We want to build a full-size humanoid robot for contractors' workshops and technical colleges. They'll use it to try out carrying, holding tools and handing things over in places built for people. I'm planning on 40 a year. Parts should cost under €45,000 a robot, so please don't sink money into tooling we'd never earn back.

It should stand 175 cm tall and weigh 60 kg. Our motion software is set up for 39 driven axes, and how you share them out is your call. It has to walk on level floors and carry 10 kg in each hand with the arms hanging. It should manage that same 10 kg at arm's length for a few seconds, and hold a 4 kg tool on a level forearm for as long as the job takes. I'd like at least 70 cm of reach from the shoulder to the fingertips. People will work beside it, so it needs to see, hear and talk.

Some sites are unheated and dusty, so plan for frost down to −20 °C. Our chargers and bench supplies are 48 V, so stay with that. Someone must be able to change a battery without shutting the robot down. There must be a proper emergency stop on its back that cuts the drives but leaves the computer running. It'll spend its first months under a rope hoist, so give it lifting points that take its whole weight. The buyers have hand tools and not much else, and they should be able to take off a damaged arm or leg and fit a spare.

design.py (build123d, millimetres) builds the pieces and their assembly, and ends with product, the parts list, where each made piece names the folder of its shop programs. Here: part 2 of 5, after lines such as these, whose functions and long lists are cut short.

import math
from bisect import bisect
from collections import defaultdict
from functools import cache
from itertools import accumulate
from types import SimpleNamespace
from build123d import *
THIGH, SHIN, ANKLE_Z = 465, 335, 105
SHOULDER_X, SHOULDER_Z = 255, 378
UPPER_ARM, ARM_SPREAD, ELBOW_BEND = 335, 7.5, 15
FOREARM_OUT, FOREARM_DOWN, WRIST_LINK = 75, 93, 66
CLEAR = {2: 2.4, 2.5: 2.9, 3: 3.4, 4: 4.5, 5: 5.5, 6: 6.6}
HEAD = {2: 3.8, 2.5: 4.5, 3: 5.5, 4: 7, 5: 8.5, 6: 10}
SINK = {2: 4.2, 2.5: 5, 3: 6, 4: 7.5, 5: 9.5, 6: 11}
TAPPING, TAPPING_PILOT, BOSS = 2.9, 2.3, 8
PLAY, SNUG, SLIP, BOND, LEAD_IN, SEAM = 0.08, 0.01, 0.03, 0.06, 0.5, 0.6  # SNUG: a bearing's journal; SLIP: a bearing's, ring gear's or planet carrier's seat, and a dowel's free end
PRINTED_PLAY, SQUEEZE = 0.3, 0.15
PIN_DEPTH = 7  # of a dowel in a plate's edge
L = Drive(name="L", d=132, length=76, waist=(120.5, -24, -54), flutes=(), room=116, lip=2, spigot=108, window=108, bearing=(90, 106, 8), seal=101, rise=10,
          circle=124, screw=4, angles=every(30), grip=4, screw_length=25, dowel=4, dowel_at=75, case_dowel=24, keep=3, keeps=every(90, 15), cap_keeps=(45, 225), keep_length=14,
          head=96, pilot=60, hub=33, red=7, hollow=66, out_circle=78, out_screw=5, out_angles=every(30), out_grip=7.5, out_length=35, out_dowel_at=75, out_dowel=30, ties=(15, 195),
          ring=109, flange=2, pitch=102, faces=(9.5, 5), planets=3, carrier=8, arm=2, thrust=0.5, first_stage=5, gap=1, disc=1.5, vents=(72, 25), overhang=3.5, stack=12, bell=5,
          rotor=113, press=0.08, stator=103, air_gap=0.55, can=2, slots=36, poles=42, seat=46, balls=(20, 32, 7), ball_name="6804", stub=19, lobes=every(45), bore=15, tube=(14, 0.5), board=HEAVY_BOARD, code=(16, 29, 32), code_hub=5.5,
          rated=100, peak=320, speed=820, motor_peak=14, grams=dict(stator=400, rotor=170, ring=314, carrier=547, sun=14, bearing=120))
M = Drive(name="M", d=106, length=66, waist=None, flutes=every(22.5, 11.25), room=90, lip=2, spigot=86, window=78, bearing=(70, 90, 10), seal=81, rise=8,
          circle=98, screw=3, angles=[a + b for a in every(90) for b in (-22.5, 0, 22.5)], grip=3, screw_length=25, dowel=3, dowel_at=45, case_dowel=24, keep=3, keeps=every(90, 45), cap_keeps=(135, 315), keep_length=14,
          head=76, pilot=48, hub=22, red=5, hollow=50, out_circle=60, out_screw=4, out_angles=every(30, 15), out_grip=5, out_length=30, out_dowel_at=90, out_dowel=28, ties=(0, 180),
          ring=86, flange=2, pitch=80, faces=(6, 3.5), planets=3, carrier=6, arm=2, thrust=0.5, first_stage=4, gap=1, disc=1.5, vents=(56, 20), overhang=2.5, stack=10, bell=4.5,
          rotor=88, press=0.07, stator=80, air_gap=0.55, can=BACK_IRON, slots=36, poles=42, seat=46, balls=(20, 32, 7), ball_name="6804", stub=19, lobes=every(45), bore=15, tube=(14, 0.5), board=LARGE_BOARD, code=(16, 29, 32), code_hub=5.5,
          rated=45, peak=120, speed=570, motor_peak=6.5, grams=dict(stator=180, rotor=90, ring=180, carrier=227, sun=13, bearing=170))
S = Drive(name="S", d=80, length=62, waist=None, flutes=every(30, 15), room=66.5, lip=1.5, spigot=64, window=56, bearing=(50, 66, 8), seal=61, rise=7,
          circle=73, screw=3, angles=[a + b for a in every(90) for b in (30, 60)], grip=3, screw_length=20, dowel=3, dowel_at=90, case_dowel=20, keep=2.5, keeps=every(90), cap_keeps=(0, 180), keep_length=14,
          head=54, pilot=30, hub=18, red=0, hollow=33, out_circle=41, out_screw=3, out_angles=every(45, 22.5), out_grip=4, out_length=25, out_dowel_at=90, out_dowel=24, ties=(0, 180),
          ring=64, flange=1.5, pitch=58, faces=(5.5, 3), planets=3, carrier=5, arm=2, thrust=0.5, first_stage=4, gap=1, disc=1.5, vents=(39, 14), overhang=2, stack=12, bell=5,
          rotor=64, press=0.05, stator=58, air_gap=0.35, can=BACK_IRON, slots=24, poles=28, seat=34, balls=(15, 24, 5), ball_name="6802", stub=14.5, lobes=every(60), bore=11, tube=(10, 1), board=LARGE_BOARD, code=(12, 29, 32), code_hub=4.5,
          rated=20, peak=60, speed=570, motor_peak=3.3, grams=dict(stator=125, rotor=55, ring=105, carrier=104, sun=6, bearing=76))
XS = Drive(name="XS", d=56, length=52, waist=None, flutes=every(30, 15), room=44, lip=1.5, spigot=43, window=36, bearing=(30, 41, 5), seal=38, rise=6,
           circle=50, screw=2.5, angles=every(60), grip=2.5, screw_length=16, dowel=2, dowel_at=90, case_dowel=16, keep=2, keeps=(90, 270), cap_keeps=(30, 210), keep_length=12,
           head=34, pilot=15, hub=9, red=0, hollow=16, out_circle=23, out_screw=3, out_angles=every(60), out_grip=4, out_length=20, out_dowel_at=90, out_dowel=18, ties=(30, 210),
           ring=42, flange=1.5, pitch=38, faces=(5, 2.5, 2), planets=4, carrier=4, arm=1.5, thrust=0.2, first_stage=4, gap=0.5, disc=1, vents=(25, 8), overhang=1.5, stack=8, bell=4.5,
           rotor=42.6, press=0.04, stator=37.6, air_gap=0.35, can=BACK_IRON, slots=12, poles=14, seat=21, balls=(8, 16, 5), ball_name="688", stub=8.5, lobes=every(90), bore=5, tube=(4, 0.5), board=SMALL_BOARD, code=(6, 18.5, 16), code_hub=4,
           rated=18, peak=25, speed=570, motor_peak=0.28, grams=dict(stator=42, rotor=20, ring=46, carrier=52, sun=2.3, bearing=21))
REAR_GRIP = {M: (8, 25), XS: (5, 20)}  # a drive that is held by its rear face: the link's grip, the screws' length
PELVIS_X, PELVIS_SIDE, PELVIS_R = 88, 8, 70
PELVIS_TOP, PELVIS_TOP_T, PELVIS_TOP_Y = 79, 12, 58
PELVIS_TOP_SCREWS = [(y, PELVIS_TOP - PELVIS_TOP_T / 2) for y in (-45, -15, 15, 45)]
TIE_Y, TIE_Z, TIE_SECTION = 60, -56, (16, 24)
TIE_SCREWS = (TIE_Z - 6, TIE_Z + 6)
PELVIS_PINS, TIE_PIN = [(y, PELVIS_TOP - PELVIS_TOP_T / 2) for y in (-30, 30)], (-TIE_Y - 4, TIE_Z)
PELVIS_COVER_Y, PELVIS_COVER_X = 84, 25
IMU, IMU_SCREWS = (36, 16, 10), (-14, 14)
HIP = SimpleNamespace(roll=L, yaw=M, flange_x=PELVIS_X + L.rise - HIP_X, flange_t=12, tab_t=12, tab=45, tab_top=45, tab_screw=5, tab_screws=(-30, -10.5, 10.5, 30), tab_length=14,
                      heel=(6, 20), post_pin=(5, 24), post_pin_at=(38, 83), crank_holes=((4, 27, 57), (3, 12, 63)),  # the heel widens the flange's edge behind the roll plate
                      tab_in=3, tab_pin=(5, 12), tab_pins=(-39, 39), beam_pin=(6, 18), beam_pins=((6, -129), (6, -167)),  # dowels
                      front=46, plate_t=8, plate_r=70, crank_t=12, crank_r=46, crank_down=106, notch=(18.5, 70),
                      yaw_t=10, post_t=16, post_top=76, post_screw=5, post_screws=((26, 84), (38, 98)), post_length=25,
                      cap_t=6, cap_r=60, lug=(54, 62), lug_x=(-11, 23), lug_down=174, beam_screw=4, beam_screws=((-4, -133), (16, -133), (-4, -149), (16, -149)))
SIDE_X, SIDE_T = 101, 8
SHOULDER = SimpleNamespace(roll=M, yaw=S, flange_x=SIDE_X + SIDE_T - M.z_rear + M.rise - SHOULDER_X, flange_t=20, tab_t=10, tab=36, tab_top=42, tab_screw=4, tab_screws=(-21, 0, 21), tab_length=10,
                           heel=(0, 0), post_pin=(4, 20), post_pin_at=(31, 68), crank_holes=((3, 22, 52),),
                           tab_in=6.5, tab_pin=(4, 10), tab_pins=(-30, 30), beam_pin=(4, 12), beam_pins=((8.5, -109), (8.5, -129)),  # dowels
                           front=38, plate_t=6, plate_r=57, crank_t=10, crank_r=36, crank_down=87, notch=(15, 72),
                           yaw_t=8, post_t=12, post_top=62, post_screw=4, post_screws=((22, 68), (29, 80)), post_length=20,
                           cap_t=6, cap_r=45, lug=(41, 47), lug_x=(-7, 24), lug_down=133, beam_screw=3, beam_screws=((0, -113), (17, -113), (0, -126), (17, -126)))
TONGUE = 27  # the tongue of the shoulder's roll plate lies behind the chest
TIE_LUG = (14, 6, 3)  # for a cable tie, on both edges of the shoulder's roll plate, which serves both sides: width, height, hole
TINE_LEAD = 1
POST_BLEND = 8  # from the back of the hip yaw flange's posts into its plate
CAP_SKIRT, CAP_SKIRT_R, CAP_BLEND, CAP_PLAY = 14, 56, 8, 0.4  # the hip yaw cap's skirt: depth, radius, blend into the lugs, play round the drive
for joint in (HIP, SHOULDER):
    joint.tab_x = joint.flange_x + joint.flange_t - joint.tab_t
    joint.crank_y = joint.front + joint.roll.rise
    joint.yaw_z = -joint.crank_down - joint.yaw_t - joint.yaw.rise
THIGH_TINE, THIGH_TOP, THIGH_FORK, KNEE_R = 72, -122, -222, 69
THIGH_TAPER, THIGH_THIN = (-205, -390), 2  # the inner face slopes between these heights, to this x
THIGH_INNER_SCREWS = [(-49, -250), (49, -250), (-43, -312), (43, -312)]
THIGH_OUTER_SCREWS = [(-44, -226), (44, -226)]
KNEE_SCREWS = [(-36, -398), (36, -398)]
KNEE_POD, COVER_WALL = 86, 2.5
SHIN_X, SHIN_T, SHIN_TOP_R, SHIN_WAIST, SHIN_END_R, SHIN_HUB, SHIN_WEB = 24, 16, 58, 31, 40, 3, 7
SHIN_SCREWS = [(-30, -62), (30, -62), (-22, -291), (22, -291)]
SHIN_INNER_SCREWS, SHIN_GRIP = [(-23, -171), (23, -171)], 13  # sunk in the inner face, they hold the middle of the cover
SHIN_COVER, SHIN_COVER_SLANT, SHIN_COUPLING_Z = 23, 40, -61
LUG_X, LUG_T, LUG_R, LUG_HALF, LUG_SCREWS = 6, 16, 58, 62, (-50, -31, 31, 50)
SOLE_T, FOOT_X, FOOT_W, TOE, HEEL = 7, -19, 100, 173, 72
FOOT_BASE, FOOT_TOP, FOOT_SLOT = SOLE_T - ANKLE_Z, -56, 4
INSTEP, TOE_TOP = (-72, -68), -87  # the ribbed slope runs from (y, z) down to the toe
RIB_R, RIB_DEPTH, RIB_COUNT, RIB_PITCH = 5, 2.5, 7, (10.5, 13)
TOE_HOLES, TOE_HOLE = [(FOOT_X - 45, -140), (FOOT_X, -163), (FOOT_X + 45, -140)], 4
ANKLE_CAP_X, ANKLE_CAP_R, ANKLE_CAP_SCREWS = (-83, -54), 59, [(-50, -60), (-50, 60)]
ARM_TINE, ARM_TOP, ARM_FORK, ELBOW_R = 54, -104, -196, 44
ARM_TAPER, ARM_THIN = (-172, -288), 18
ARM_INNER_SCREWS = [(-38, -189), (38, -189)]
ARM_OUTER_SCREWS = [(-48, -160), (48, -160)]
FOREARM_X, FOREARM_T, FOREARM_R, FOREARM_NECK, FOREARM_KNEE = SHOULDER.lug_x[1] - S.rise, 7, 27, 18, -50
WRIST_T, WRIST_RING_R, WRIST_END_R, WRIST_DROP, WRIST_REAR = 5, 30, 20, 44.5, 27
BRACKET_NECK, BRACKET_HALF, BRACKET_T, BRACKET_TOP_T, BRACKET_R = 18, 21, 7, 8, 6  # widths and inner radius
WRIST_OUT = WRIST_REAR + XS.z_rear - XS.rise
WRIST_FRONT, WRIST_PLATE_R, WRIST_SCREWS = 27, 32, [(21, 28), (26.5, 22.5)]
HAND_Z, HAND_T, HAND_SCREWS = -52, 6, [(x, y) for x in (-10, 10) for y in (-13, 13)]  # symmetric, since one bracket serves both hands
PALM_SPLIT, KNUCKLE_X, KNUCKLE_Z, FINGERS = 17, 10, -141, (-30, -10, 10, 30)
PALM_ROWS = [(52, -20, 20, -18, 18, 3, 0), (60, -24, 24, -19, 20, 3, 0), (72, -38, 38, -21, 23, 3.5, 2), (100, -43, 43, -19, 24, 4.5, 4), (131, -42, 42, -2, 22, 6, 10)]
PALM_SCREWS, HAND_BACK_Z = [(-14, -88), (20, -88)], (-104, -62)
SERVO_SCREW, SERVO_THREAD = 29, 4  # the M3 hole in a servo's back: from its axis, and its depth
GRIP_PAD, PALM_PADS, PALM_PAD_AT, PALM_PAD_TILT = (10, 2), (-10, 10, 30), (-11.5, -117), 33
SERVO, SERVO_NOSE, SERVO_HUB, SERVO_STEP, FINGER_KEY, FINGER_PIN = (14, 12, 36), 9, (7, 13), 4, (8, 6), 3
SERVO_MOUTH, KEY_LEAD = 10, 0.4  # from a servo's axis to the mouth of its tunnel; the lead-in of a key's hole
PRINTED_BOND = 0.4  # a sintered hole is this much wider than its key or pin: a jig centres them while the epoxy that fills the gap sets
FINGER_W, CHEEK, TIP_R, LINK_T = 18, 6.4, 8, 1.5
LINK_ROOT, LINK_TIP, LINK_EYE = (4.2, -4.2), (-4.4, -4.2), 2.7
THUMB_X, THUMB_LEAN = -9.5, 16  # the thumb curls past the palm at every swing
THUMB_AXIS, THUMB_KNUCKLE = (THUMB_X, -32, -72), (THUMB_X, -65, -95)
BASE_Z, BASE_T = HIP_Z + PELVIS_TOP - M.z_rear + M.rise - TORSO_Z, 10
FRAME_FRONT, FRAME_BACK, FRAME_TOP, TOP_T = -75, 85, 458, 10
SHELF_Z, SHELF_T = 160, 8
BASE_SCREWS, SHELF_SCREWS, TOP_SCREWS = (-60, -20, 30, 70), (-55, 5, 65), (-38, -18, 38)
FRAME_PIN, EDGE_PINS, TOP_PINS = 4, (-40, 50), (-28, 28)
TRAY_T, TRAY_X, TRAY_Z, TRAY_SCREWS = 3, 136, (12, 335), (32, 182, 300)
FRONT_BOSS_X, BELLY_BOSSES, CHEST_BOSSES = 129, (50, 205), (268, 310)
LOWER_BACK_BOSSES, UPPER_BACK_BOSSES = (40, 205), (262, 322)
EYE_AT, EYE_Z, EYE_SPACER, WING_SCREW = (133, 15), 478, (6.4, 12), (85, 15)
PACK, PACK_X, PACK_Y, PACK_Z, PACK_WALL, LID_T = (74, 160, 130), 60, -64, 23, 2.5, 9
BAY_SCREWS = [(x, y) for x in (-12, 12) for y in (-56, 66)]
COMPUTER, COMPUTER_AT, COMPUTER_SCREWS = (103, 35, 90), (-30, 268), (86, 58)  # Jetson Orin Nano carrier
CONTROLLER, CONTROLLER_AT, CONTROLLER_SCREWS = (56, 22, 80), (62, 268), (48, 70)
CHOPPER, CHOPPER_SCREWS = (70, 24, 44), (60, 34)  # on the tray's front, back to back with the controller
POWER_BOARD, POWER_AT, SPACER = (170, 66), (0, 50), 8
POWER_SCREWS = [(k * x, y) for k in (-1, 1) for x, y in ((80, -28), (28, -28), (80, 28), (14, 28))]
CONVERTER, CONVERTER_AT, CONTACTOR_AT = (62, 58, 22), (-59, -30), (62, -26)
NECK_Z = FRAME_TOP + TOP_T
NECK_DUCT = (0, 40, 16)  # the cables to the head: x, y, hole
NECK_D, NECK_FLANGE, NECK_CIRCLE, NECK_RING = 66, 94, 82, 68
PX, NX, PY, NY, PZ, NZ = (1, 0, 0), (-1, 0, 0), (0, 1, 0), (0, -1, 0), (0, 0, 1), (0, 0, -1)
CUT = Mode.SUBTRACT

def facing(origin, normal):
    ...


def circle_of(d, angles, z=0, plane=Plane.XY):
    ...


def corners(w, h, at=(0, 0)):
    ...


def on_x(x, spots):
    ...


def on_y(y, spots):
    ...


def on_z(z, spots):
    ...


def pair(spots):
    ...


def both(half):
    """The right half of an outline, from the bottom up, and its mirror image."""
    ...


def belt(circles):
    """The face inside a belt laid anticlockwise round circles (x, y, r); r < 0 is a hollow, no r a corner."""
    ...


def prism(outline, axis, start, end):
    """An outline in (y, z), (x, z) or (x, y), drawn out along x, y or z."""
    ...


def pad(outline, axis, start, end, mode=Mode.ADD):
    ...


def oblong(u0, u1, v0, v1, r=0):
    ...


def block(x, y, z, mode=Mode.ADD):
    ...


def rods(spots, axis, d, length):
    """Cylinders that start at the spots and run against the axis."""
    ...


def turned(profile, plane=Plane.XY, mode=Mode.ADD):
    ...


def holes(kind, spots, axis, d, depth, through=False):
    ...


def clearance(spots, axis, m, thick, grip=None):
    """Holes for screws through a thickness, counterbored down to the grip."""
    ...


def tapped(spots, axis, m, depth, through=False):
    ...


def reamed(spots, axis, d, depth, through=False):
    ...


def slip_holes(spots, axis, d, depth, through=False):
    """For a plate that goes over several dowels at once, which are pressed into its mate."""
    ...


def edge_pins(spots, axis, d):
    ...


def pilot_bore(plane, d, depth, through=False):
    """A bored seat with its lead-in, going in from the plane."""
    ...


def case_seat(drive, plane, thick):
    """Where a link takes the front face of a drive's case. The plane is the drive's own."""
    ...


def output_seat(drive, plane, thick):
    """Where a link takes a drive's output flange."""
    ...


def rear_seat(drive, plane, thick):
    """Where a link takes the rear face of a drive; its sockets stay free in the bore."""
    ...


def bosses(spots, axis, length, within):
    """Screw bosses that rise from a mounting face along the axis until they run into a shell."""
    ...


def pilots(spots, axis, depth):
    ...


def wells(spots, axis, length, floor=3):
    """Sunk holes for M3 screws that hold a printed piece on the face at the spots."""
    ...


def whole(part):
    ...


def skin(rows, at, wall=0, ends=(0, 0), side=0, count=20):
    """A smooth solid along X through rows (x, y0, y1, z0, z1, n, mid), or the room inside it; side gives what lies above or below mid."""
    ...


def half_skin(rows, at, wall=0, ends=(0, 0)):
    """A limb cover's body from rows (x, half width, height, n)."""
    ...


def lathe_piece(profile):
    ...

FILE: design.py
# ---------------------------------------------------------------- fasteners
def cap_screw(m, length):
    with BuildPart() as part:
        turned([(0, -length), (m / 2, -length, 0.12 * m), (m / 2, 0), (HEAD[m] / 2, 0), (HEAD[m] / 2, m, 0.08 * m), (0, m)])
        with BuildSketch(Plane.XY.offset(m)):
            RegularPolygon({2: 1.5, 2.5: 2, 3: 2.5, 4: 3, 5: 4, 6: 5}[m] / 2, 6, major_radius=False)
        extrude(amount=-0.55 * m, mode=CUT)
    return part.part


def set_screw(m, length):
    with BuildPart() as part:
        turned([(0, -length), (m / 2, -length, 0.2 * m), (m / 2, 0), (0, 0)])
        with BuildSketch():
            RegularPolygon(0.45 * m / 2, 6, major_radius=False)
        extrude(amount=-0.6 * m, mode=CUT)
    return part.part


def tapping_screw(length):
    with BuildPart() as part:
        turned([(0, -length), (0.3, -length), (TAPPING / 2, 2.3 - length), (TAPPING / 2, 0), (2.75, 0), (2.75, 1.4), (1.8, 2.4), (0, 2.4)])
        for w, h in ((2.8, 0.6), (0.6, 2.8)):
            block((-w / 2, w / 2), (-h / 2, h / 2), (1.2, 2.4), CUT)
    return part.part


def dowel(d, length):
    return lathe_piece([(0, 0), (d / 2, 0, d / 10), (d / 2, length, d / 10), (0, length)])


# ================================================================ where the drives sit, each in its link's coordinates
HIP_PITCH = facing((PELVIS_X, 0, 0), PX)
WAIST = facing((0, 0, PELVIS_TOP - M.z_rear), PZ)
KNEE = facing((THIGH_THIN, 0, 0), PX)
ANKLE = facing((LUG_X, 0, 0), PX)
SHOULDER_PITCH = facing((SIDE_X + SIDE_T - M.z_rear, 0, SHOULDER_Z), PX)
ELBOW = facing((SHOULDER.lug_x[1], 0, 0), NX)
FOREARM_ROLL = facing((FOREARM_OUT, 0, -FOREARM_DOWN + XS.z_rear), NZ)
WRIST_PITCH = facing((WRIST_REAR + XS.z_rear, 0, 0), NX)
WRIST_YAW = facing((0, -WRIST_FRONT, 0), NY)
NECK_YAW = facing((0, 0, NECK_Z - XS.z_rear), PZ)


def lower(plane, by):
    return Plane(plane.origin - Vector(0, 0, by), plane.x_dir, plane.z_dir)


def pitch_drive(j):
    return facing((j.flange_x - j.roll.rise, 0, 0), PX)


def roll_drive(j):
    return facing((0, -j.front, 0), NY)


def yaw_drive(j):
    return facing((0, 0, j.yaw_z), PZ)


# ================================================================ pelvis
def tie_spots():
    return [(y, z) for y in (-TIE_Y, TIE_Y) for z in TIE_SCREWS]


def pelvis_cover_spots():
    return [(x, -y, z) for x in (-PELVIS_COVER_X, PELVIS_COVER_X) for y, z in ((PELVIS_TOP_Y, PELVIS_TOP - PELVIS_TOP_T / 2), (TIE_Y + TIE_SECTION[0] / 2, TIE_Z))]


@cache
def make_pelvis_side():
    out = PELVIS_X + PELVIS_SIDE
    with BuildPart() as part:
        pad(both([(PELVIS_R - 4, 4 - PELVIS_R, 4), (PELVIS_R - 14, PELVIS_TOP - 14, 14)]), "x", PELVIS_X, out)
        case_seat(L, HIP_PITCH, PELVIS_SIDE)
        clearance(on_x(out, PELVIS_TOP_SCREWS), PX, 5, PELVIS_SIDE, 4)
        clearance(on_x(out, tie_spots()), PX, 4, PELVIS_SIDE, 4)
        slip_holes(on_x(out, PELVIS_PINS), PX, 5, PELVIS_SIDE, True)
        slip_holes(on_x(out, pair([TIE_PIN])), PX, 3, PELVIS_SIDE, True)
    return part.part


@cache
def make_pelvis_top():
    with BuildPart() as part:
        block((-PELVIS_X, PELVIS_X), (-PELVIS_TOP_Y, PELVIS_TOP_Y), (PELVIS_TOP - PELVIS_TOP_T, PELVIS_TOP))
        rear_seat(M, WAIST, PELVIS_TOP_T)
        for k in (-1, 1):
            pad([(k * 62, -40, 7), (k * 62, 40, 7)], "z", PELVIS_TOP - PELVIS_TOP_T, PELVIS_TOP - 3, CUT)
            tapped(on_x(k * PELVIS_X, PELVIS_TOP_SCREWS), (k, 0, 0), 5, 13.5)
            edge_pins(on_x(k * PELVIS_X, PELVIS_PINS), (k, 0, 0), 5)
            tapped([(x, k * y, z) for x, y, z in pelvis_cover_spots()[::2]], (0, -k, 0), 3, 6.5)
    return part.part


@cache
def make_tie_bar():
    deep, high = TIE_SECTION
    with BuildPart() as part:
        block((-PELVIS_X, PELVIS_X), (-TIE_Y - deep / 2, -TIE_Y + deep / 2), (TIE_Z - high / 2, TIE_Z + high / 2))
        for k in (-1, 1):
            tapped([(k * PELVIS_X, -TIE_Y, z) for z in TIE_SCREWS], (k, 0, 0), 4, 13.5)
            edge_pins(on_x(k * PELVIS_X, [TIE_PIN]), (k, 0, 0), 3)
        tapped(pelvis_cover_spots()[1::2], NY, 3, 6.5)
        tapped([(x, -TIE_Y, TIE_Z - high / 2) for x in IMU_SCREWS], NZ, 3, 7.5)
    return part.part


def pelvis_body(wall):
    outline = both([(46, -86, 14 - wall), (48, -78, 12 - wall), (52, -57, -8 - wall), (80, -40, 7 - wall), (75, 20, 12 - wall), (40, 72, 13 - wall)])
    body = prism(outline, "y", -PELVIS_COVER_Y + wall, -SEAM / 2 + wall)
    return body.fillet(6 - wall, body.faces().sort_by(Axis.Y)[0].edges())


@cache
def make_pelvis_cover():
    deep, high = TIE_SECTION
    with BuildPart() as part:
        add(pelvis_body(0))
        add(pelvis_body(COVER_WALL), mode=CUT)
        add(rods([(PELVIS_X, 0, 0)], PX, L.d + 3, 2 * PELVIS_X), mode=CUT)
        add(rods([(0, 0, 100)], PZ, M.d + 3, 40), mode=CUT)
        block((-100, 100), (-PELVIS_TOP_Y - 1, 1), (20, PELVIS_TOP + 1), CUT)
        block((-100, 100), (-TIE_Y - deep / 2 - 1, 1), (TIE_Z - high / 2 - 1, 0), CUT)
        bosses(pelvis_cover_spots(), NY, 30, pelvis_body(1))
        wells(pelvis_cover_spots(), NY, 30)
    return whole(part.part)


# ================================================================ hip and shoulder
def tab_spots(j, y):
    return [(j.tab_x + j.tab_t - j.tab_in, y, z) for z in j.tab_screws]


def tab_pin_spots(j, y):
    return [(j.tab_x + j.tab_t / 2, y, z) for z in j.tab_pins]


def post_spots(j, y):
    return [(k * x, y, -z) for k in (-1, 1) for x, z in j.post_screws]


def post_pin_spots(j, y):
    return pair([(j.post_pin_at[0], y, -j.post_pin_at[1])])


def pitch_flange(j):
    out, (heel, reach) = j.flange_x + j.flange_t, j.heel
    with BuildPart() as part:
        pad([(-j.front, -j.tab), (0, 0, j.tab), (-j.front, j.tab)], "x", j.flange_x, out)
        if heel:
            block((out, out + heel), (-j.front, reach - j.front), (-j.tab, j.tab))
        output_seat(j.roll, pitch_drive(j), j.flange_t + heel)
        if j.flange_t > j.tab_t:  # a channel for the trunk
            block((j.tab_x, 0), (-3.6, 3.6), (-60, 60), CUT)
        tapped(tab_spots(j, -j.front), NY, j.tab_screw, j.tab_length - j.roll.grip + 1.5)
        edge_pins(tab_pin_spots(j, -j.front), NY, j.tab_pin[0])
    return part.part


def roll_plate(j):
    with BuildPart() as part:
        if j.tab_top == j.tab:
            neck = -math.sqrt((j.plate_r + 5.2) ** 2 - (j.tab + 5) ** 2)
            outline = [(j.tab_x, -j.tab), (neck, -j.tab - 5, -5), (0, 0, j.plate_r), (neck, j.tab + 5, -5), (j.tab_x, j.tab)]
        else:
            (width, height, hole), r = TIE_LUG, 4.2
            root, tip = (width / 2 + r, math.sqrt((j.plate_r + r + 0.1) ** 2 - (width / 2 + r) ** 2), -r), (width / 2 - 2, j.plate_r + height - 2, 2)
            upper = [*both([root, tip]), (j.tab_x + 2, j.tab_top - 2, 2), (j.tab_x - 4, TONGUE + 4, -4), (j.flange_x + 2, TONGUE - 2, 2)]
            outline = [(0, 0, j.plate_r), *upper, *((x, -z, r) for x, z, r in reversed(upper))]
        pad(outline, "y", -j.front - j.plate_t, -j.front)
        if j is SHOULDER:
            holes("drill", [(0, -j.front, k * (j.plate_r + height - hole - 0.5)) for k in (-1, 1)], PY, hole, j.plate_t, True)
        case_seat(j.roll, roll_drive(j), j.plate_t)
        clearance(tab_spots(j, -j.front - j.plate_t), NY, j.tab_screw, j.plate_t, j.roll.grip)
        slip_holes(tab_pin_spots(j, -j.front), PY, j.tab_pin[0], j.tab_pin[1] - PIN_DEPTH)
    return part.part


def crank(j):
    half, top = j.notch
    with BuildPart() as part:
        pad(both([(half - 4, -top - 4, -4), (half, -j.crank_down), (j.crank_r, -j.crank_down), (0, 0, j.crank_r)]), "y", -j.crank_y - j.crank_t, -j.crank_y)
        output_seat(j.roll, roll_drive(j), j.crank_t)
        tapped(post_spots(j, -j.crank_y), PY, j.post_screw, j.crank_t, True)
        slip_holes(post_pin_spots(j, -j.crank_y), PY, j.post_pin[0], j.crank_t, True)
        for m, x, z in j.crank_holes:
            tapped(pair([(x, -j.crank_y, -z)]), PY, m, j.crank_t, True)
    return part.part


def post_blend():
    """The centre (y, z) of the blend from the hip yaw flange's posts into its plate."""
    return HIP.post_t - HIP.crank_y + POST_BLEND, POST_BLEND - HIP.crank_down


def yaw_flange(j):
    """At the hip the posts carry the whole leg at every step, and their roots are blended."""
    back = -j.crank_y + j.post_t
    outline = both([(j.crank_r, -j.crank_y - j.crank_t), (j.crank_r - 20, back + 4, 20), (0, 0, j.yaw.head / 2 + 1)])
    with BuildPart() as part:
        pad(outline, "z", -j.crank_down - j.yaw_t, -j.crank_down)
        for k in (-1, 1):
            block((k * j.notch[0], k * j.crank_r), (-j.crank_y, back), (-j.crank_down, -j.post_top))
        if j is HIP:
            y, z = post_blend()
            with BuildPart():
                for k in (-1, 1):
                    block((k * j.notch[0], k * j.crank_r), (back, y), (-j.crank_down, z))
                add(rods([(j.crank_r, y, z)], PX, 2 * POST_BLEND, 2 * j.crank_r), mode=CUT)
                pad(outline, "z", -j.crank_down, z, Mode.INTERSECT)
            holes("sink", [spot for spot in post_spots(j, y) if spot[2] <= z], PY, SINK[j.post_screw], POST_BLEND)  # seats for the lower screws' heads
        output_seat(j.yaw, yaw_drive(j), j.yaw_t)
        clearance(post_spots(j, back), PY, j.post_screw, j.post_t)
        reamed(post_pin_spots(j, back), PY, j.post_pin[0], j.post_t, True)
    return part.part


def beam_spots(j, y):
    return on_y(y, j.beam_screws)


def cap_outline(j, r):
    outer, (x0, x1) = j.lug[1], j.lug_x
    return [(x0, -outer), (x1, -outer), (0, 0, r), (x1, outer), (x0, outer), (0, 0, r)]


def cap_blends():
    """The centres (x, z) of the two blends from the hip yaw cap's skirt into its lugs."""
    return [(x + k * CAP_BLEND, HIP.yaw_z - CAP_SKIRT - CAP_BLEND) for k, x in zip((-1, 1), HIP.lug_x)]


def yaw_cap(j):
    """At the hip the lugs grow out of a skirt, which spreads the leg's moment over the whole circle of screws."""
    inner, outer = j.lug
    with BuildPart() as part:
        if j is HIP:
            bore = j.yaw.d / 2 + CAP_PLAY
            pad(cap_outline(j, CAP_SKIRT_R), "z", -j.lug_down, j.yaw_z)
            add(rods([(0, 0, j.yaw_z)], PZ, 2 * bore, j.lug_down), mode=CUT)
            for k, (x, z) in zip((-1, 1), cap_blends()):
                pad(oblong(x - k * CAP_BLEND, k * 100, z + CAP_BLEND, -200, CAP_BLEND), "y", -100, 100, CUT)
            inner = math.floor(math.sqrt(bore ** 2 - (max(x for x, _ in j.beam_screws) + j.beam_screw / 2) ** 2))
        else:
            for k in (-1, 1):
                block(j.lug_x, (k * inner, k * outer), (-j.lug_down, j.yaw_z))
        pad(cap_outline(j, j.cap_r), "z", j.yaw_z, j.yaw_z + j.cap_t)
        for k in (-1, 1):
            tapped(beam_spots(j, k * outer), (0, k, 0), j.beam_screw, outer - inner, True)
            reamed(on_y(k * outer, j.beam_pins), (0, k, 0), j.beam_pin[0], outer - inner, True)
        case_seat(j.yaw, yaw_drive(j), j.cap_t)
    return part.part


def tine_holes(j, tine, grip):
    for k in (-1, 1):
        clearance(beam_spots(j, k * tine), (0, k, 0), j.beam_screw, tine - j.lug[1], grip)
        slip_holes(on_y(k * tine, j.beam_pins), (0, k, 0), j.beam_pin[0], tine - j.lug[1], True)


def beam_wedge(j, taper, thin, gap=0):
    """A beam as seen from the front."""
    x0, x1 = j.lug_x
    return prism([(x0 - gap, 0), (x0 - gap, taper[0]), (thin - gap, taper[1]), (thin - gap, -600), (x1, -600), (x1, 0)], "y", -100, 100)


def fork(j, top, tine, floor, r):
    """The right half of a beam's forked top, from the outside of its tine to the middle of the gap."""
    inner, cheek = j.lug[0] + 1, j.lug[1] + SLIP
    return [(tine - 2, top - 2, 2), (cheek + TINE_LEAD, top), (cheek, top - TINE_LEAD), (cheek - 5.5, -j.lug_down - 7, -5.5), (inner - r, floor + r, -r)]


def inner_x(j, taper, thin, z):
    return j.lug_x[0] + (thin - j.lug_x[0]) * min(max((z - taper[0]) / (taper[1] - taper[0]), 0), 1)


def cover_spots(j, taper, thin, spots, inward=0):
    return [(inner_x(j, taper, thin, z) + inward, y, z) for y, z in spots]

def cover_holes(j, taper, thin, spots):
    """Sunk holes for the screws of an inner cover, with 5 mm under their heads."""
    for x, y, z in cover_spots(j, taper, thin, spots):
        holes("drill", [(j.lug_x[1], y, z)], PX, CLEAR[3], j.lug_x[1] - x + 1, True)
        holes("sink", [(j.lug_x[1], y, z)], PX, SINK[3] + 0.5, j.lug_x[1] - round(x) - 5)


# ================================================================ leg
@cache
def make_thigh_beam():
    j, out = HIP, HIP.lug_x[1]
    with BuildPart() as part:
        pad(both([(0, -THIGH, KNEE_R), (252, -345, -200), (105, -222, -40), (THIGH_TINE - 30, -172, 30), *fork(j, THIGH_TOP, THIGH_TINE, THIGH_FORK, 26)]), "x", j.lug_x[0], out)
        add(beam_wedge(j, THIGH_TAPER, THIGH_THIN), mode=Mode.INTERSECT)
        for window in (both([(30, -298, 9), (30, -243, 9)]), both([(27, -377, 9), (27, -326, 9)])):
            pad(window, "x", -20, out, CUT)
        case_seat(L, lower(KNEE, THIGH), out - THIGH_THIN)
        tine_holes(j, THIGH_TINE, 6)
        cover_holes(j, THIGH_TAPER, THIGH_THIN, THIGH_INNER_SCREWS + KNEE_SCREWS)
        tapped(on_x(out, THIGH_OUTER_SCREWS), PX, 3, 6.5)
    return part.part


def inboard(x):
    return Plane((x, 0, 0), x_dir=NZ, z_dir=NX)


def outboard(x):
    return Plane((x, 0, 0), x_dir=NZ, z_dir=PX)


def knee_shadow(grow):
    """All below the slanted line at which the knee pod meets the thigh cover."""
    return prism([(-100, -600), (20, -600), (20, -392 + grow), (-5, -384 + grow), (-70, -340 + grow), (-100, -340 + grow)], "y", -100, 100)


@cache
def make_thigh_inner_cover():
    rows, at = [(126, 66, 65, 2.8), (142, 66, 68, 2.8), (205, 61, 68, 2.8), (270, 56, 67, 3), (340, 52, 67, 3.2), (392, 53, 64, 3.4)], inboard(5)
    with BuildPart() as part:
        add(half_skin(rows, at))
        add(half_skin(rows, at, COVER_WALL), mode=CUT)
        spots = cover_spots(HIP, THIGH_TAPER, THIGH_THIN, THIGH_INNER_SCREWS, 1)
        bosses(spots, NX, 45, half_skin(rows, at, 1))
        pilots(spots, PX, 15)
        add([beam_wedge(HIP, THIGH_TAPER, THIGH_THIN), knee_shadow(SEAM)], mode=CUT)
    return whole(part.part)


@cache
def make_thigh_outer_cover():
    rows, at = [(126, 66, 46, 2.4), (142, 66, 49, 2.6), (205, 60, 49, 2.6), (222, 59, 44, 2.6), (240, 52, 26, 2.6), (250, 42, 12, 2.6)], outboard(HIP.lug_x[1])
    spots = on_x(HIP.lug_x[1], THIGH_OUTER_SCREWS)
    with BuildPart() as part:
        add(half_skin(rows, at))
        add(half_skin(rows, at, COVER_WALL, (0, 1)), mode=CUT)
        bosses(spots, PX, 50, half_skin(rows, at, 1, (0, 1)))
        wells(spots, PX, 50)
    return whole(part.part)


def knee_body(wall):
    body = prism(both([(0, -THIGH, KNEE_R + 1 - wall), (36, -352, 16 - wall)]), "x", THIGH_THIN - KNEE_POD + wall, THIGH_THIN + 1 + wall)
    return body.fillet(14 - wall, body.faces().sort_by(Axis.X)[0].edges())


@cache
def make_knee_cover():
    spots = cover_spots(HIP, THIGH_TAPER, THIGH_THIN, KNEE_SCREWS)
    with BuildPart() as part:
        add(knee_body(0))
        add(knee_body(COVER_WALL), mode=CUT)
        add(rods(spots, PX, BOSS, KNEE_POD - 1))
        pilots(spots, PX, 15)
        add(beam_wedge(HIP, THIGH_TAPER, THIGH_THIN), mode=CUT)
        add(knee_shadow(0), mode=Mode.INTERSECT)
    return whole(part.part)


def shin_outline(less=0):
    return both([(0, -SHIN, SHIN_END_R - less), (SHIN_WAIST + 300, -235, -300 - less), (SHIN_WAIST + 203, -135, -200 - less), (0, 0, SHIN_TOP_R - less)])


@cache
def make_shin():
    out = SHIN_X + SHIN_T
    with BuildPart() as part:
        pad(shin_outline(), "x", SHIN_X, out)
        for drive, plane, d in ((L, KNEE, L.head), (M, lower(ANKLE, SHIN), M.head - 2)):
            face = plane.offset(drive.rise).origin
            add(rods([face], NX, d, SHIN_X - face.X))
            add(rods([(out, 0, face.Z)], PX, d - 3, SHIN_T - SHIN_HUB), mode=CUT)
            output_seat(drive, plane, SHIN_X + SHIN_HUB - face.X)
        for pocket in (both([(13, -158, 9), (19, -86, 9)]), both([(12, -266, 9), (12, -185, 9)])):
            pad(pocket, "x", SHIN_X + SHIN_WEB, out, CUT)
        tapped(on_x(out, SHIN_SCREWS), PX, 3, 6.5)
        clearance(on_x(SHIN_X, SHIN_INNER_SCREWS), NX, 3, SHIN_T, SHIN_GRIP)
    return part.part


@cache
def make_shin_cover():
    """It is drawn aslant, as it stands in the printer."""
    at = Plane(Rot(SHIN_COVER_SLANT, 0, 0) * outboard(SHIN_X + SHIN_T).location)
    spots, middle = ([Vector(p).rotate(Axis.X, SHIN_COVER_SLANT) for p in on_x(SHIN_X + SHIN_T, screws)] for screws in (SHIN_SCREWS, SHIN_INNER_SCREWS))
    rows = [(-57, 10, 10, 2.6), (-50, 28, 17, 2.8), (-30, 49, 22, 3), (0, 57, SHIN_COVER + 1, 3), (45, 48, SHIN_COVER, 3), (100, 37, 18, 3), (200, 31, 16, 3),
            (285, 33, 16, 3), (SHIN, 39, 17, 3), (SHIN + 22, 32, 16, 3), (SHIN + 34, 20, 13, 2.8), (SHIN + 39, 8, 8, 2.6)]
    with BuildPart() as part:
        add(half_skin(rows, at))
        add(half_skin(rows, at, 2, (1, 1)), mode=CUT)
        bosses(spots + middle, PX, 30, half_skin(rows, at, 1, (1, 1)))
        wells(spots, PX, 30)
        pilots(middle, NX, 10)
    return whole(part.part)


@cache
def make_ankle_lug():
    floor = FOOT_TOP - FOOT_SLOT
    with BuildPart() as part:
        pad(both([(LUG_HALF, floor), (LUG_HALF - 4, FOOT_TOP + 6, 4), (0, 0, LUG_R)]), "x", LUG_X, LUG_X + LUG_T)
        case_seat(M, ANKLE, LUG_T)
        tapped([(LUG_X + LUG_T / 2, y, floor) for y in LUG_SCREWS], NZ, 6, 13.5)
    return part.part


def foot_outline(less=0):
    half = FOOT_W / 2
    return [(FOOT_X + x, y, r - less) for x, y, r in both([(half - 24, 24 - TOE, 24), (half - 8, HEEL - 24, 8), (half - 22, HEEL - 18, 18)])]


def foot_ribs():
    """The grooves that fan out over the toe: the ball's centre at both ends of each."""
    slope = (INSTEP[1] - TOE_TOP) / (INSTEP[0] + TOE)
    lift = (RIB_R - RIB_DEPTH) * math.hypot(1, slope)
    return [[(FOOT_X + (k - RIB_COUNT // 2) * pitch, y, TOE_TOP + slope * (y + TOE) + lift) for pitch, y in zip(RIB_PITCH, (INSTEP[0] - 9, 12 - TOE + abs(k - RIB_COUNT // 2) ** 2))] for k in range(RIB_COUNT)]


def foot_steps():
    """The foot's top from the toe back, as (y, z)."""
    return [(-TOE, TOE_TOP), INSTEP, (INSTEP[0] + 8, FOOT_TOP), (HEEL, FOOT_TOP)]


FOOT_POCKETS = [(FOOT_X - 46, LUG_X - 2, -55, -2, 36), (FOOT_X - 46, LUG_X - 2, 2, 55, 36),
                *((FOOT_X + k * 2, FOOT_X + k * x, y, y + 42, depth) for k in (-1, 1) for x, y, depth in ((46, -104, 18), (40, -150, 9)))]


@cache
def make_left_foot():
    with BuildPart() as part:
        pad(foot_outline(), "z", FOOT_BASE, FOOT_TOP)
        pad([*foot_steps()[:3], (-TOE, FOOT_TOP)], "x", -100, 100, CUT)
        for a, b in foot_ribs():
            length = math.dist(a, b)
            with BuildSketch(Plane(a, x_dir=Vector(b) - Vector(a), z_dir=(Vector(b) - Vector(a)).cross(Vector(PX)).cross(Vector(b) - Vector(a)))) as groove:
                with Locations((length / 2, 0)):
                    SlotCenterToCenter(length, 2 * RIB_R)
                    Rectangle(length + 20, RIB_R, align=(Align.CENTER, Align.MIN), mode=Mode.INTERSECT)
            revolve(axis=Axis(a, Vector(b) - Vector(a)), mode=CUT)
        half = (LUG_T + PLAY) / 2
        slot = both([(half, FOOT_TOP - FOOT_SLOT), (half, FOOT_TOP - LEAD_IN), (half + LEAD_IN, FOOT_TOP)])
        pad([(LUG_X + LUG_T / 2 + x, z) for x, z in slot], "y", -TOE, HEEL, CUT)
        holes("drill", on_z(FOOT_BASE, TOE_HOLES), NZ, TOE_HOLE, 20, True)
        for x0, x1, y0, y1, depth in FOOT_POCKETS:
            pad(oblong(x0, x1, y0, y1, 7), "z", FOOT_BASE, FOOT_BASE + depth, CUT)
        clearance([(LUG_X + LUG_T / 2, y, FOOT_BASE) for y in LUG_SCREWS], NZ, 6, FOOT_TOP - FOOT_SLOT - FOOT_BASE, 18)
        tapped(on_z(FOOT_TOP, ANKLE_CAP_SCREWS), PZ, 3, 8.5)
    return part.part


@cache
def make_sole():
    with BuildPart() as part:
        pad(foot_outline(), "z", -ANKLE_Z, FOOT_BASE)
    return part.part


@cache
def make_ankle_cover():
    (x0, x1), r, spots = ANKLE_CAP_X, ANKLE_CAP_R, on_z(FOOT_TOP, ANKLE_CAP_SCREWS)
    with BuildPart() as part:
        turned([(0, x0), (r - 14, x0), (r - 2, x0 + 8, 2), (r, x1, 1), (r - 2.5, x1), (r - 4.5, x0 + 10), (r - 15, x0 + 2.5), (0, x0 + 2.5)], facing((0, 0, 0), PX))
        block((x0 + 7, x1), (-21, 21), (FOOT_TOP, FOOT_TOP + 2))
        for k, (x, y, _) in zip((-1, 1), spots):
            pad([(k * y, z) for y, z in ((20, FOOT_TOP), (52, FOOT_TOP), (52, FOOT_TOP + 3), (42, -39))][::k], "x", x1 - 10, x1)
            pad([(x1 - 10, k * 34), (x1, k * 34), (x, y, 4), (x1 - 10, k * 52)][::k], "z", FOOT_TOP, FOOT_TOP + 3)
        block((-100, 0), (-100, 100), (-100, FOOT_TOP), CUT)
        add(rods(spots, NZ, CLEAR[3] + 0.1, 3), mode=CUT)
    return whole(part.part)


# ================================================================ arm
@cache
def make_upper_arm_beam():
    j, out = SHOULDER, SHOULDER.lug_x[1]
    with BuildPart() as part:
        pad(both([(0, -UPPER_ARM, ELBOW_R), (39, -283, -16), (112, -240, -80), (ARM_TINE - 60, -160, 60), *fork(j, ARM_TOP, ARM_TINE, ARM_FORK, 30)]), "x", j.lug_x[0], out)
        add(beam_wedge(j, ARM_TAPER, ARM_THIN), mode=Mode.INTERSECT)
        pad([(-19, -211, 7), (0, -262, 11), (19, -211, 7)], "x", -20, out, CUT)
        case_seat(S, lower(ELBOW, UPPER_ARM), out - ARM_THIN)
        tine_holes(j, ARM_TINE, 4)
        cover_holes(j, ARM_TAPER, ARM_THIN, ARM_INNER_SCREWS)
        tapped(on_x(out, ARM_OUTER_SCREWS), PX, 3, 6.5)
    return part.part


@cache
def make_arm_inner_cover():
    rows, at = [(104, 46, 46, 2.5), (116, 46, 47, 2.5), (168, 46, 46, 2.5), (180, 45, 34, 2.6), (192, 43, 16, 2.8), (197, 40, 9, 3)], inboard(2)
    with BuildPart() as part:
        add(half_skin(rows, at))
        add(half_skin(rows, at, 2, (0, 1)), mode=CUT)
        spots = cover_spots(SHOULDER, ARM_TAPER, ARM_THIN, ARM_INNER_SCREWS, 1.5)
        add(rods(spots, PX, BOSS, 11))
        pilots(spots, PX, 10)
        add(beam_wedge(SHOULDER, ARM_TAPER, ARM_THIN), mode=CUT)
    return whole(part.part)


@cache
def make_arm_outer_cover():
    x = SHOULDER.lug_x[1]
    rows, at, spots = [(104, 43, 20, 2), (116, 44, 22, 2), (160, 44, 25, 2), (169, 43, 24, 2), (177, 38, 12, 2)], outboard(x), on_x(x, ARM_OUTER_SCREWS)
    with BuildPart() as part:
        add(half_skin(rows, at))
        pad([(y, z, (BOSS + 1) / 2) for y, z in ARM_OUTER_SCREWS], "x", x, x + 3)
        add(half_skin(rows, at, 2, (0, 1)), mode=CUT)
        wells(spots, PX, 30)
        add(rods([(x + 40, 26, -168)], PX, 11, 41), mode=CUT)  # the trunk leaves here
    return whole(part.part)


@cache
def make_forearm_plate():
    x, top, thick = FOREARM_X, -FOREARM_DOWN + REAR_GRIP[XS][0], FOREARM_T
    toe = FOREARM_OUT - WRIST_RING_R
    with BuildPart() as part:
        pad([(x - thick, FOREARM_R), (x - thick + 12, FOREARM_KNEE + 2, 12), (toe - 3, 4 - FOREARM_DOWN, 4), (FOREARM_OUT + WRIST_RING_R, -FOREARM_DOWN), (FOREARM_OUT + WRIST_RING_R, top),
             (toe + 2, top + 7, -7), (x + 7, FOREARM_KNEE + 4, -7), (x, FOREARM_R)], "y", -WRIST_RING_R, WRIST_RING_R)
        neck = FOREARM_NECK
        with BuildPart(mode=Mode.INTERSECT):
            pad(both([(neck, -FOREARM_DOWN), (neck + 20, -46, -20), (0, 0, FOREARM_R)]), "x", 0, toe)
            rim = FOREARM_OUT - math.sqrt((WRIST_RING_R + 7.2) ** 2 - (neck + 7) ** 2)
            pad([(toe, -neck), (rim, -neck - 7, -7), (FOREARM_OUT, 0, WRIST_RING_R), (rim, neck + 7, -7), (toe, neck)], "z", -FOREARM_DOWN, 0)
        output_seat(S, ELBOW, thick)
        rear_seat(XS, FOREARM_ROLL, REAR_GRIP[XS][0])
    return part.part


@cache
def make_roll_bracket():
    """From a roll drive's output to the rear of a pitch drive, in wrist and neck. It is drawn round the pitch axis."""
    under, r = WRIST_DROP - BRACKET_TOP_T, BRACKET_R
    with BuildPart() as part:
        pad(both([(0, 0, WRIST_RING_R), (BRACKET_NECK + 7, under - r - 2, -7), (BRACKET_NECK, WRIST_DROP)]), "x", WRIST_REAR, WRIST_REAR + BRACKET_T)
        half = [(WRIST_REAR, BRACKET_NECK), (WRIST_REAR - r - 1, BRACKET_NECK + 7, -7), (8, BRACKET_HALF - 8, 8), (-8, BRACKET_HALF - 13, 13)]
        pad(half + [(x, -y, *r) for x, y, *r in reversed(half)], "z", under, WRIST_DROP)
        block((WRIST_REAR - r, WRIST_REAR), (-BRACKET_NECK, BRACKET_NECK), (under - r, under))
        add(rods([(WRIST_REAR - r, BRACKET_NECK, under - r)], PY, 2 * r, 2 * BRACKET_NECK), mode=CUT)  # the inner radius
        for k in (-1, 1):
            tapped([(0, k * BRACKET_HALF, WRIST_DROP - 3)], (0, k, 0), 2.5, 5.5)
        output_seat(XS, facing((0, 0, WRIST_DROP + XS.rise), NZ), BRACKET_TOP_T)
        rear_seat(XS, WRIST_PITCH, BRACKET_T)
    return part.part


def wrist_screw_spots():
    return pair([(x, -WRIST_FRONT - WRIST_T, z - WRIST_LINK) for x, z in WRIST_SCREWS])


@cache
def make_left_wrist_bracket():
    x, y, r, z = WRIST_OUT - WRIST_T, -WRIST_FRONT - WRIST_T, WRIST_PLATE_R, -WRIST_LINK
    with BuildPart() as part:
        pad([(y, z), (y + 16, z + 6, 6), (0, 0, WRIST_END_R), (y, z + r)], "x", x, WRIST_OUT)
        pad([(x, z), (0, z, r), (r - 6, z + r - 6, 6), (x, z + r)], "y", y, -WRIST_FRONT)
        output_seat(XS, WRIST_PITCH, WRIST_T)
        case_seat(XS, lower(WRIST_YAW, WRIST_LINK), WRIST_T)
        tapped(wrist_screw_spots(), NY, 2.5, WRIST_T, True)
    return part.part


@cache
def make_hand_bracket():
    y, r = -WRIST_FRONT - XS.rise, WRIST_END_R
    with BuildPart() as part:
        pad(both([(r, HAND_Z), (0, 0, r)]), "y", y - HAND_T, y)
        pad(both([(r, y), (r - 10, 10, 10)]), "z", HAND_Z, HAND_Z + HAND_T)
        output_seat(XS, WRIST_YAW, HAND_T)
        clearance(on_z(HAND_Z + HAND_T, HAND_SCREWS), PZ, 3, HAND_T)
    return part.part


# ================================================================ hand. A digit is drawn round its knuckle, pointing down, and curls toward -x
THUMB_SWING = Plane(THUMB_AXIS, x_dir=NX, z_dir=PY).location
THUMB_ROOT = Pos(THUMB_KNUCKLE) * Rot(-THUMB_LEAN, 0, 0) * Rot(0, 0, -90)
HAND_BOARD, HAND_BOARD_AT = (5, 30, 18), (PALM_SPLIT - 2.5, 3, -74)


def servo_pocket(place, mouth=SERVO_MOUTH):
    """The servo bears on the tunnel's roof; the other walls leave room for the scatter of sintering, and the mouth flares."""
    w, t, length = SERVO
    outline, flare = oblong(-w / 2 - 2 * PRINTED_PLAY, w / 2, -t / 2 - PRINTED_PLAY, t / 2 + PRINTED_PLAY), Pos(0, 0, mouth + 1)
    return [place * prism(outline, "z", 0, length), place * Solid.extrude_taper(flare * belt(outline), (0, 0, -1.5), -25)]


def key_block(play=0):
    """The square key between a servo's output and one cheek of the fork that it turns."""
    half = (FINGER_KEY[0] + play) / 2
    return prism(oblong(-half, half, -half, half), "y", -FINGER_W / 2, FINGER_KEY[1] - FINGER_W / 2)


def fork_seats():
    """The key's hole with its lead-in in one cheek, and the pivot pin's in the other."""
    half = (FINGER_KEY[0] + PRINTED_BOND) / 2 - KEY_LEAD
    square = Plane.XZ.offset(FINGER_W / 2 - 2 * KEY_LEAD) * belt(oblong(-half, half, -half, half))
    return [key_block(PRINTED_BOND), Solid.extrude_taper(square, (0, -2 * KEY_LEAD, 0), -45), *rods([(0, FINGER_W / 2, 0)], PY, FINGER_PIN + PRINTED_BOND, FINGER_W / 2)]


def pad_seat(plane):
    """A flat for a rubber pad, which stands out along the plane's normal."""
    d, way = GRIP_PAD[0] + 0.6, tuple(plane.z_dir)
    add(rods([plane.origin], way, d, 3))
    add(rods([plane.offset(4).origin], way, d, 4), mode=CUT)


def palm_pads():
    x, z = PALM_PAD_AT
    return [Plane((x, y, z), PY, Vector(NX).rotate(Axis.Y, -PALM_PAD_TILT)) for y in PALM_PADS]


def phalanx_pad(length):
    slope = math.asin((SERVO_NOSE - TIP_R) / length)
    way = Vector(-math.cos(slope), 0, -math.sin(slope))
    return Plane(Vector(0, -1.5, -length / 2) + way * (SERVO_NOSE + TIP_R) / 2, PY, way)


def tip_pad(length):
    return facing((-10, 0, 15 - length), NX)


def servo_screw_spots(x):
    return [(x, y, KNUCKLE_Z + SERVO_SCREW) for y in FINGERS]


@cache
def make_grip_pad():
    d, t = GRIP_PAD
    return lathe_piece([(0, 0), (d / 2, 0), (d / 2 - 0.4 * t, -t), (0, -t)])


@cache
def palm_body():
    return skin(PALM_ROWS, outboard(0))


@cache
def make_left_palm():
    with BuildPart() as part:
        add(palm_body())
        block((PALM_SPLIT, 50), (-50, 50), HAND_BACK_Z, CUT)
        for plane in palm_pads():
            pad_seat(plane)
        for y in FINGERS:  # a screw draws each finger's servo against its roof
            add(servo_pocket(Pos(KNUCKLE_X, y, KNUCKLE_Z)), mode=CUT)
        add(servo_pocket(THUMB_SWING, SERVO_MOUTH + 1), mode=CUT)
        wells(servo_screw_spots(PALM_SPLIT), PX, 10)
        x, y, z = THUMB_AXIS
        block((-40, x + 11), (-60, y + SERVO_MOUTH + 1), (-86, -56), CUT)
        block((-40, 0), (-60, y + 12), (-150, -86), CUT)
        block((PALM_SPLIT - HAND_BOARD[0], PALM_SPLIT), (-14, 20), (-84, -64), CUT)
        block((PALM_SPLIT - 4, PALM_SPLIT), (-34, 34), (-105, -96), CUT)  # leads
        block((PALM_SPLIT - 4, PALM_SPLIT), (0, 6), (-98, -80), CUT)
        block((x + 4, PALM_SPLIT), (1, 7), (-76, -68), CUT)
        block((2, PALM_SPLIT - 2), (-22, -10), (-68, -57), CUT)
        add(rods([(PALM_SPLIT - 2, 60, -70)], PY, 5, 45), mode=CUT)
        pilots(on_z(HAND_Z, HAND_SCREWS), PZ, 11)
        pilots(on_x(PALM_SPLIT, PALM_SCREWS), PX, 9)
    return whole(part.part)


@cache
def make_left_hand_back():
    with BuildPart() as part:
        add(palm_body())
        block((PALM_SPLIT, 50), (-50, 50), (HAND_BACK_Z[0] + PRINTED_PLAY, HAND_BACK_Z[1] - PRINTED_PLAY), Mode.INTERSECT)
        wells(on_x(PALM_SPLIT, PALM_SCREWS), PX, 20)
    return whole(part.part)


@cache
def make_left_thumb_base():
    x, y, z = THUMB_AXIS
    w, t, length = SERVO
    with BuildPart() as part:
        add(THUMB_ROOT * prism(oblong(-w / 2 - 2 - 2 * PRINTED_PLAY, w / 2 + 2, -FINGER_W / 2, FINGER_W / 2, 3), "z", SERVO_MOUTH, length + 2))
        pad([(x - 8, y - 22), (x + 8, y - 22), (x, y, SERVO_NOSE)], "z", z - FINGER_W / 2, z + FINGER_W / 2)
        block((x - 12, x + 12), (y - SERVO_NOSE - 0.6, y + 12), (z - CHEEK, z + CHEEK), CUT)
        add(servo_pocket(THUMB_ROOT), mode=CUT)
        add([THUMB_SWING * seat for seat in fork_seats()], mode=CUT)
    return whole(part.part)


def proximal(length):
    half, r = FINGER_W / 2, SERVO_NOSE
    with BuildPart() as part:
        pad([(0, -length, TIP_R), (0, 0, r)], "y", -half, half)
        fillet(part.faces().filter_by(Axis.Y).edges(), 2)
        pad(oblong(-12, 12, -r - 0.6, 12), "y", -CHEEK, CHEEK, CUT)
        pad(oblong(-12, 12, -length - 12, -length + TIP_R + 0.8), "y", -CHEEK, CHEEK, CUT)
        pad(oblong(-12, 5.9, -length, 0), "y", SERVO_STEP, CHEEK, CUT)
        add(fork_seats(), mode=CUT)
        add(rods([(0, half, -length)], PY, FINGER_PIN + PRINTED_BOND, FINGER_W), mode=CUT)
    return part.part


def distal(length):
    """Drawn round its own pivot."""
    rows = [(9, -8.5, 8.5, -7.5, 8, 3.5, 0), (length * 0.5, -8.5, 8.5, -10, 6.5, 3, -2), (length - 9, -7.5, 7.5, -12, 2, 2.5, -5), (length - 3, -5.5, 5.5, -11.5, -1.5, 2.2, -6.5), (length, -2, 2, -9, -5.5, 2, -7.2)]
    with BuildPart() as part:
        add(skin(rows, outboard(0), count=10))
        pad([(-7, -11), (5, -11), (0, 0, TIP_R)], "y", -SERVO[1] / 2, SERVO_STEP)
        pad_seat(tip_pad(length))
        add(rods([(0, SERVO_STEP, 0)], PY, FINGER_PIN + PRINTED_PLAY, 12), mode=CUT)
        add(rods([(LINK_TIP[0], SERVO_STEP, LINK_TIP[1])], PY, FINGER_PIN + PRINTED_BOND, 12), mode=CUT)
    return part.part


def link_span(length):
    return math.dist(LINK_ROOT, (LINK_TIP[0], LINK_TIP[1] - length))


def link_outline(length):
    span = link_span(length)
    return [(span, 0, LINK_EYE), (span - 3.6, 3.1, -2), (3.6, 3.1, -2), (0, 0, LINK_EYE), (3.6, -3.1, -2), (span - 3.6, -3.1, -2)]


def finger_link(length):
    with BuildPart() as part:
        pad(link_outline(length), "z", 0, LINK_T)
        reamed([(0, 0, LINK_T), (link_span(length), 0, LINK_T)], PZ, FINGER_PIN + 0.05, LINK_T, True)
    return part.part


@cache
def make_finger_servo():
    w, t, length = SERVO
    with BuildPart() as part:
        block((-w / 2, w / 2), (-t / 2, t / 2), (SERVO_NOSE + 0.5, length))
        pad([(0, 0, SERVO_NOSE), (w / 2, SERVO_NOSE + 1), (-w / 2, SERVO_NOSE + 1)], "y", -t / 2, SERVO_STEP)
        add(rods([(0, t, 0)], PY, SERVO_HUB[0] + 0.1, 2 * t) + rods([(0, -2.4, 0)], PY, SERVO_HUB[1] + 0.1, t), mode=CUT)
        add(rods([(LINK_ROOT[0], SERVO_STEP, LINK_ROOT[1])], PY, FINGER_PIN, 6) + rods([(w / 2, 0, SERVO_SCREW)], PX, 3, SERVO_THREAD), mode=CUT)
    return part.part


@cache
def make_finger_servo_output():
    with BuildPart() as part:
        add(rods([(0, SERVO_STEP, 0)], PY, SERVO_HUB[0], SERVO_STEP + 2.5) + rods([(0, -2.5, 0)], PY, SERVO_HUB[1], SERVO[1] / 2 - 2.3))
        add([key_block(), *rods([(0, FINGER_W / 2, 0)], PY, FINGER_PIN, 10)], mode=CUT)
    return part.part


@cache
def make_finger_key():
    with BuildPart() as part:
        add(key_block())
    return part.part


@cache
def make_hand_controller():
    with BuildPart() as part:
        Box(*HAND_BOARD)
    return part.part


# ================================================================ torso frame, packs and electronics
SIDE_MID = SIDE_X + SIDE_T / 2
BASE_TOP, SHELF_TOP, TRAY_Y = BASE_Z + BASE_T, SHELF_Z + SHELF_T, FRAME_FRONT - TRAY_T

PACK_END, PACK_MID = PACK_Y + PACK[1], PACK_Z + PACK[2] / 2
BASE_MID, LATCH_Z = BASE_Z + BASE_T / 2, SHELF_Z + SHELF_T / 2
LID_SCREWS = corners(PACK[0] - 10, PACK[2] - 10, (0, PACK_MID))
CONVERTER_SCREWS = [(CONVERTER_AT[0] + k * (CONVERTER[0] / 2 + 4), CONVERTER_AT[1]) for k in (-1, 1)]
CONTACTOR_SCREWS = [(CONTACTOR_AT[0] + k * 27, CONTACTOR_AT[1]) for k in (-1, 1)]
POWER_POSTS = [(POWER_AT[0] + x, POWER_AT[1] + y) for x, y in POWER_SCREWS]
NECK_SCREWS = (30, 150, 210, 270, 330)


def edge_spots():
    return [(y, BASE_MID) for y in BASE_SCREWS], [(y, LATCH_Z) for y in SHELF_SCREWS]


def frame_pins(x, z):
    return [(x, y, z) for y in EDGE_PINS]


def top_pins(z):
    return [(SIDE_MID, y, z) for y in TOP_PINS]


@cache
def make_torso_base():
    with BuildPart() as part:
        block((-SIDE_X, SIDE_X), (FRAME_FRONT, FRAME_BACK), (BASE_Z, BASE_TOP))
        output_seat(M, facing((0, 0, BASE_Z - M.rise), PZ), BASE_T)
        for k in (-1, 1):
            for window in (oblong(k * 22, k * 87, -66, -36, 9), oblong(k * 44, k * 87, -26, 26, 9), oblong(k * 22, k * 87, 36, 76, 9)):
                pad(window, "z", BASE_Z, BASE_TOP, CUT)
            tapped(on_x(k * SIDE_X, edge_spots()[0]), (k, 0, 0), 4, 9.5)
            edge_pins(frame_pins(k * SIDE_X, BASE_MID), (k, 0, 0), FRAME_PIN)
        tapped(on_z(BASE_TOP, BAY_SCREWS), PZ, 3, BASE_T, True)
    return part.part


@cache
def make_torso_side():
    out = SIDE_X + SIDE_T
    with BuildPart() as part:
        pad([(FRAME_FRONT, BASE_Z), (FRAME_BACK, BASE_Z), (FRAME_BACK - 30, 335, 30), (46, FRAME_TOP), (-46, FRAME_TOP), (FRAME_FRONT + 30, 350, 30)], "x", SIDE_X, out)
        for z in ((26, 152), (176, 314)):
            pad(oblong(FRAME_FRONT + 14, FRAME_BACK - 14, *z, 22), "x", SIDE_X, out, CUT)
        rear_seat(M, SHOULDER_PITCH, SIDE_T)
        pilot_bore(facing((SIDE_X, 0, SHOULDER_Z), NX), M.room, SIDE_T, True)  # the same plate serves both sides
        clearance(on_x(out, sum(edge_spots(), [])), PX, 4, SIDE_T)
        slip_holes(frame_pins(out, BASE_MID) + frame_pins(out, LATCH_Z), PX, FRAME_PIN, SIDE_T, True)
        tapped([(SIDE_MID, y, FRAME_TOP) for y in TOP_SCREWS], PZ, 4, 11.5)
        edge_pins(top_pins(FRAME_TOP), PZ, FRAME_PIN)
        tapped([(SIDE_MID, FRAME_FRONT, z) for z in TRAY_SCREWS], NY, 3, 8.5)
        tapped([(SIDE_MID, FRAME_BACK, z) for z in LOWER_BACK_BOSSES + UPPER_BACK_BOSSES], PY, 3, 8.5)
    return part.part


@cache
def make_shelf():
    with BuildPart() as part:
        block((-SIDE_X, SIDE_X), (FRAME_FRONT, FRAME_BACK), (SHELF_Z, SHELF_TOP))
        pad(oblong(-20, 20, -62, 16, 12), "z", SHELF_Z, SHELF_TOP, CUT)
        pad(oblong(-72, 72, 26, 72, 9), "z", SHELF_Z, SHELF_TOP, CUT)
        for k in (-1, 1):
            pad(oblong(k * 41, k * 83, -64, 12, 9), "z", SHELF_Z, SHELF_TOP, CUT)
            tapped(on_x(k * SIDE_X, edge_spots()[1]), (k, 0, 0), 4, 9.5)
            edge_pins(frame_pins(k * SIDE_X, LATCH_Z), (k, 0, 0), FRAME_PIN)
        tapped(pair([(PACK_X, FRAME_BACK, LATCH_Z)]), PY, 4, 6.5)
        tapped(on_z(SHELF_TOP, POWER_POSTS + CONVERTER_SCREWS + CONTACTOR_SCREWS), PZ, 3, SHELF_T, True)
    return part.part


@cache
def make_torso_top():
    with BuildPart() as part:
        pad(both([(40, -42, 10), (104, -36, 10), (136, 15, 10), (104, 36, 10), (40, 42, 10)]), "z", FRAME_TOP, NECK_Z)
        rear_seat(XS, NECK_YAW, TOP_T)
        for k in (-1, 1):
            pad(oblong(k * 48, k * 94, -40, 4, 10), "z", FRAME_TOP, NECK_Z, CUT)
        clearance(pair([(SIDE_MID, y, NECK_Z) for y in TOP_SCREWS]), PZ, 4, TOP_T, 6)
        slip_holes(pair(top_pins(NECK_Z)), PZ, FRAME_PIN, TOP_T, True)
        holes("drill", [(*NECK_DUCT[:2], NECK_Z)], PZ, NECK_DUCT[2], TOP_T, True)
        tapped(on_z(NECK_Z, pair([EYE_AT])), PZ, 6, TOP_T, True)
        tapped(on_z(NECK_Z, pair([WING_SCREW])) + circle_of(NECK_CIRCLE, NECK_SCREWS, NECK_Z), PZ, 3, TOP_T, True)
    return part.part


def tray_holes():
    return pair([(SIDE_MID, z) for z in TRAY_SCREWS] + [(FRONT_BOSS_X, z) for z in BELLY_BOSSES + CHEST_BOSSES]) + corners(*COMPUTER_SCREWS, COMPUTER_AT) + corners(*CONTROLLER_SCREWS, CONTROLLER_AT) \
        + corners(*CHOPPER_SCREWS, CONTROLLER_AT)


@cache
def make_tray():
    with BuildPart() as part:
        pad(oblong(-TRAY_X, TRAY_X, *TRAY_Z, 8), "y", TRAY_Y, FRAME_FRONT)
        for window in (oblong(-94, -8, 30, 214, 16), oblong(8, 94, 30, 214, 16), oblong(-62, 2, 248, 288, 12)):
            pad(window, "y", TRAY_Y, FRAME_FRONT, CUT)
        clearance(on_y(TRAY_Y, tray_holes()), NY, 3, TRAY_T)
    return part.part
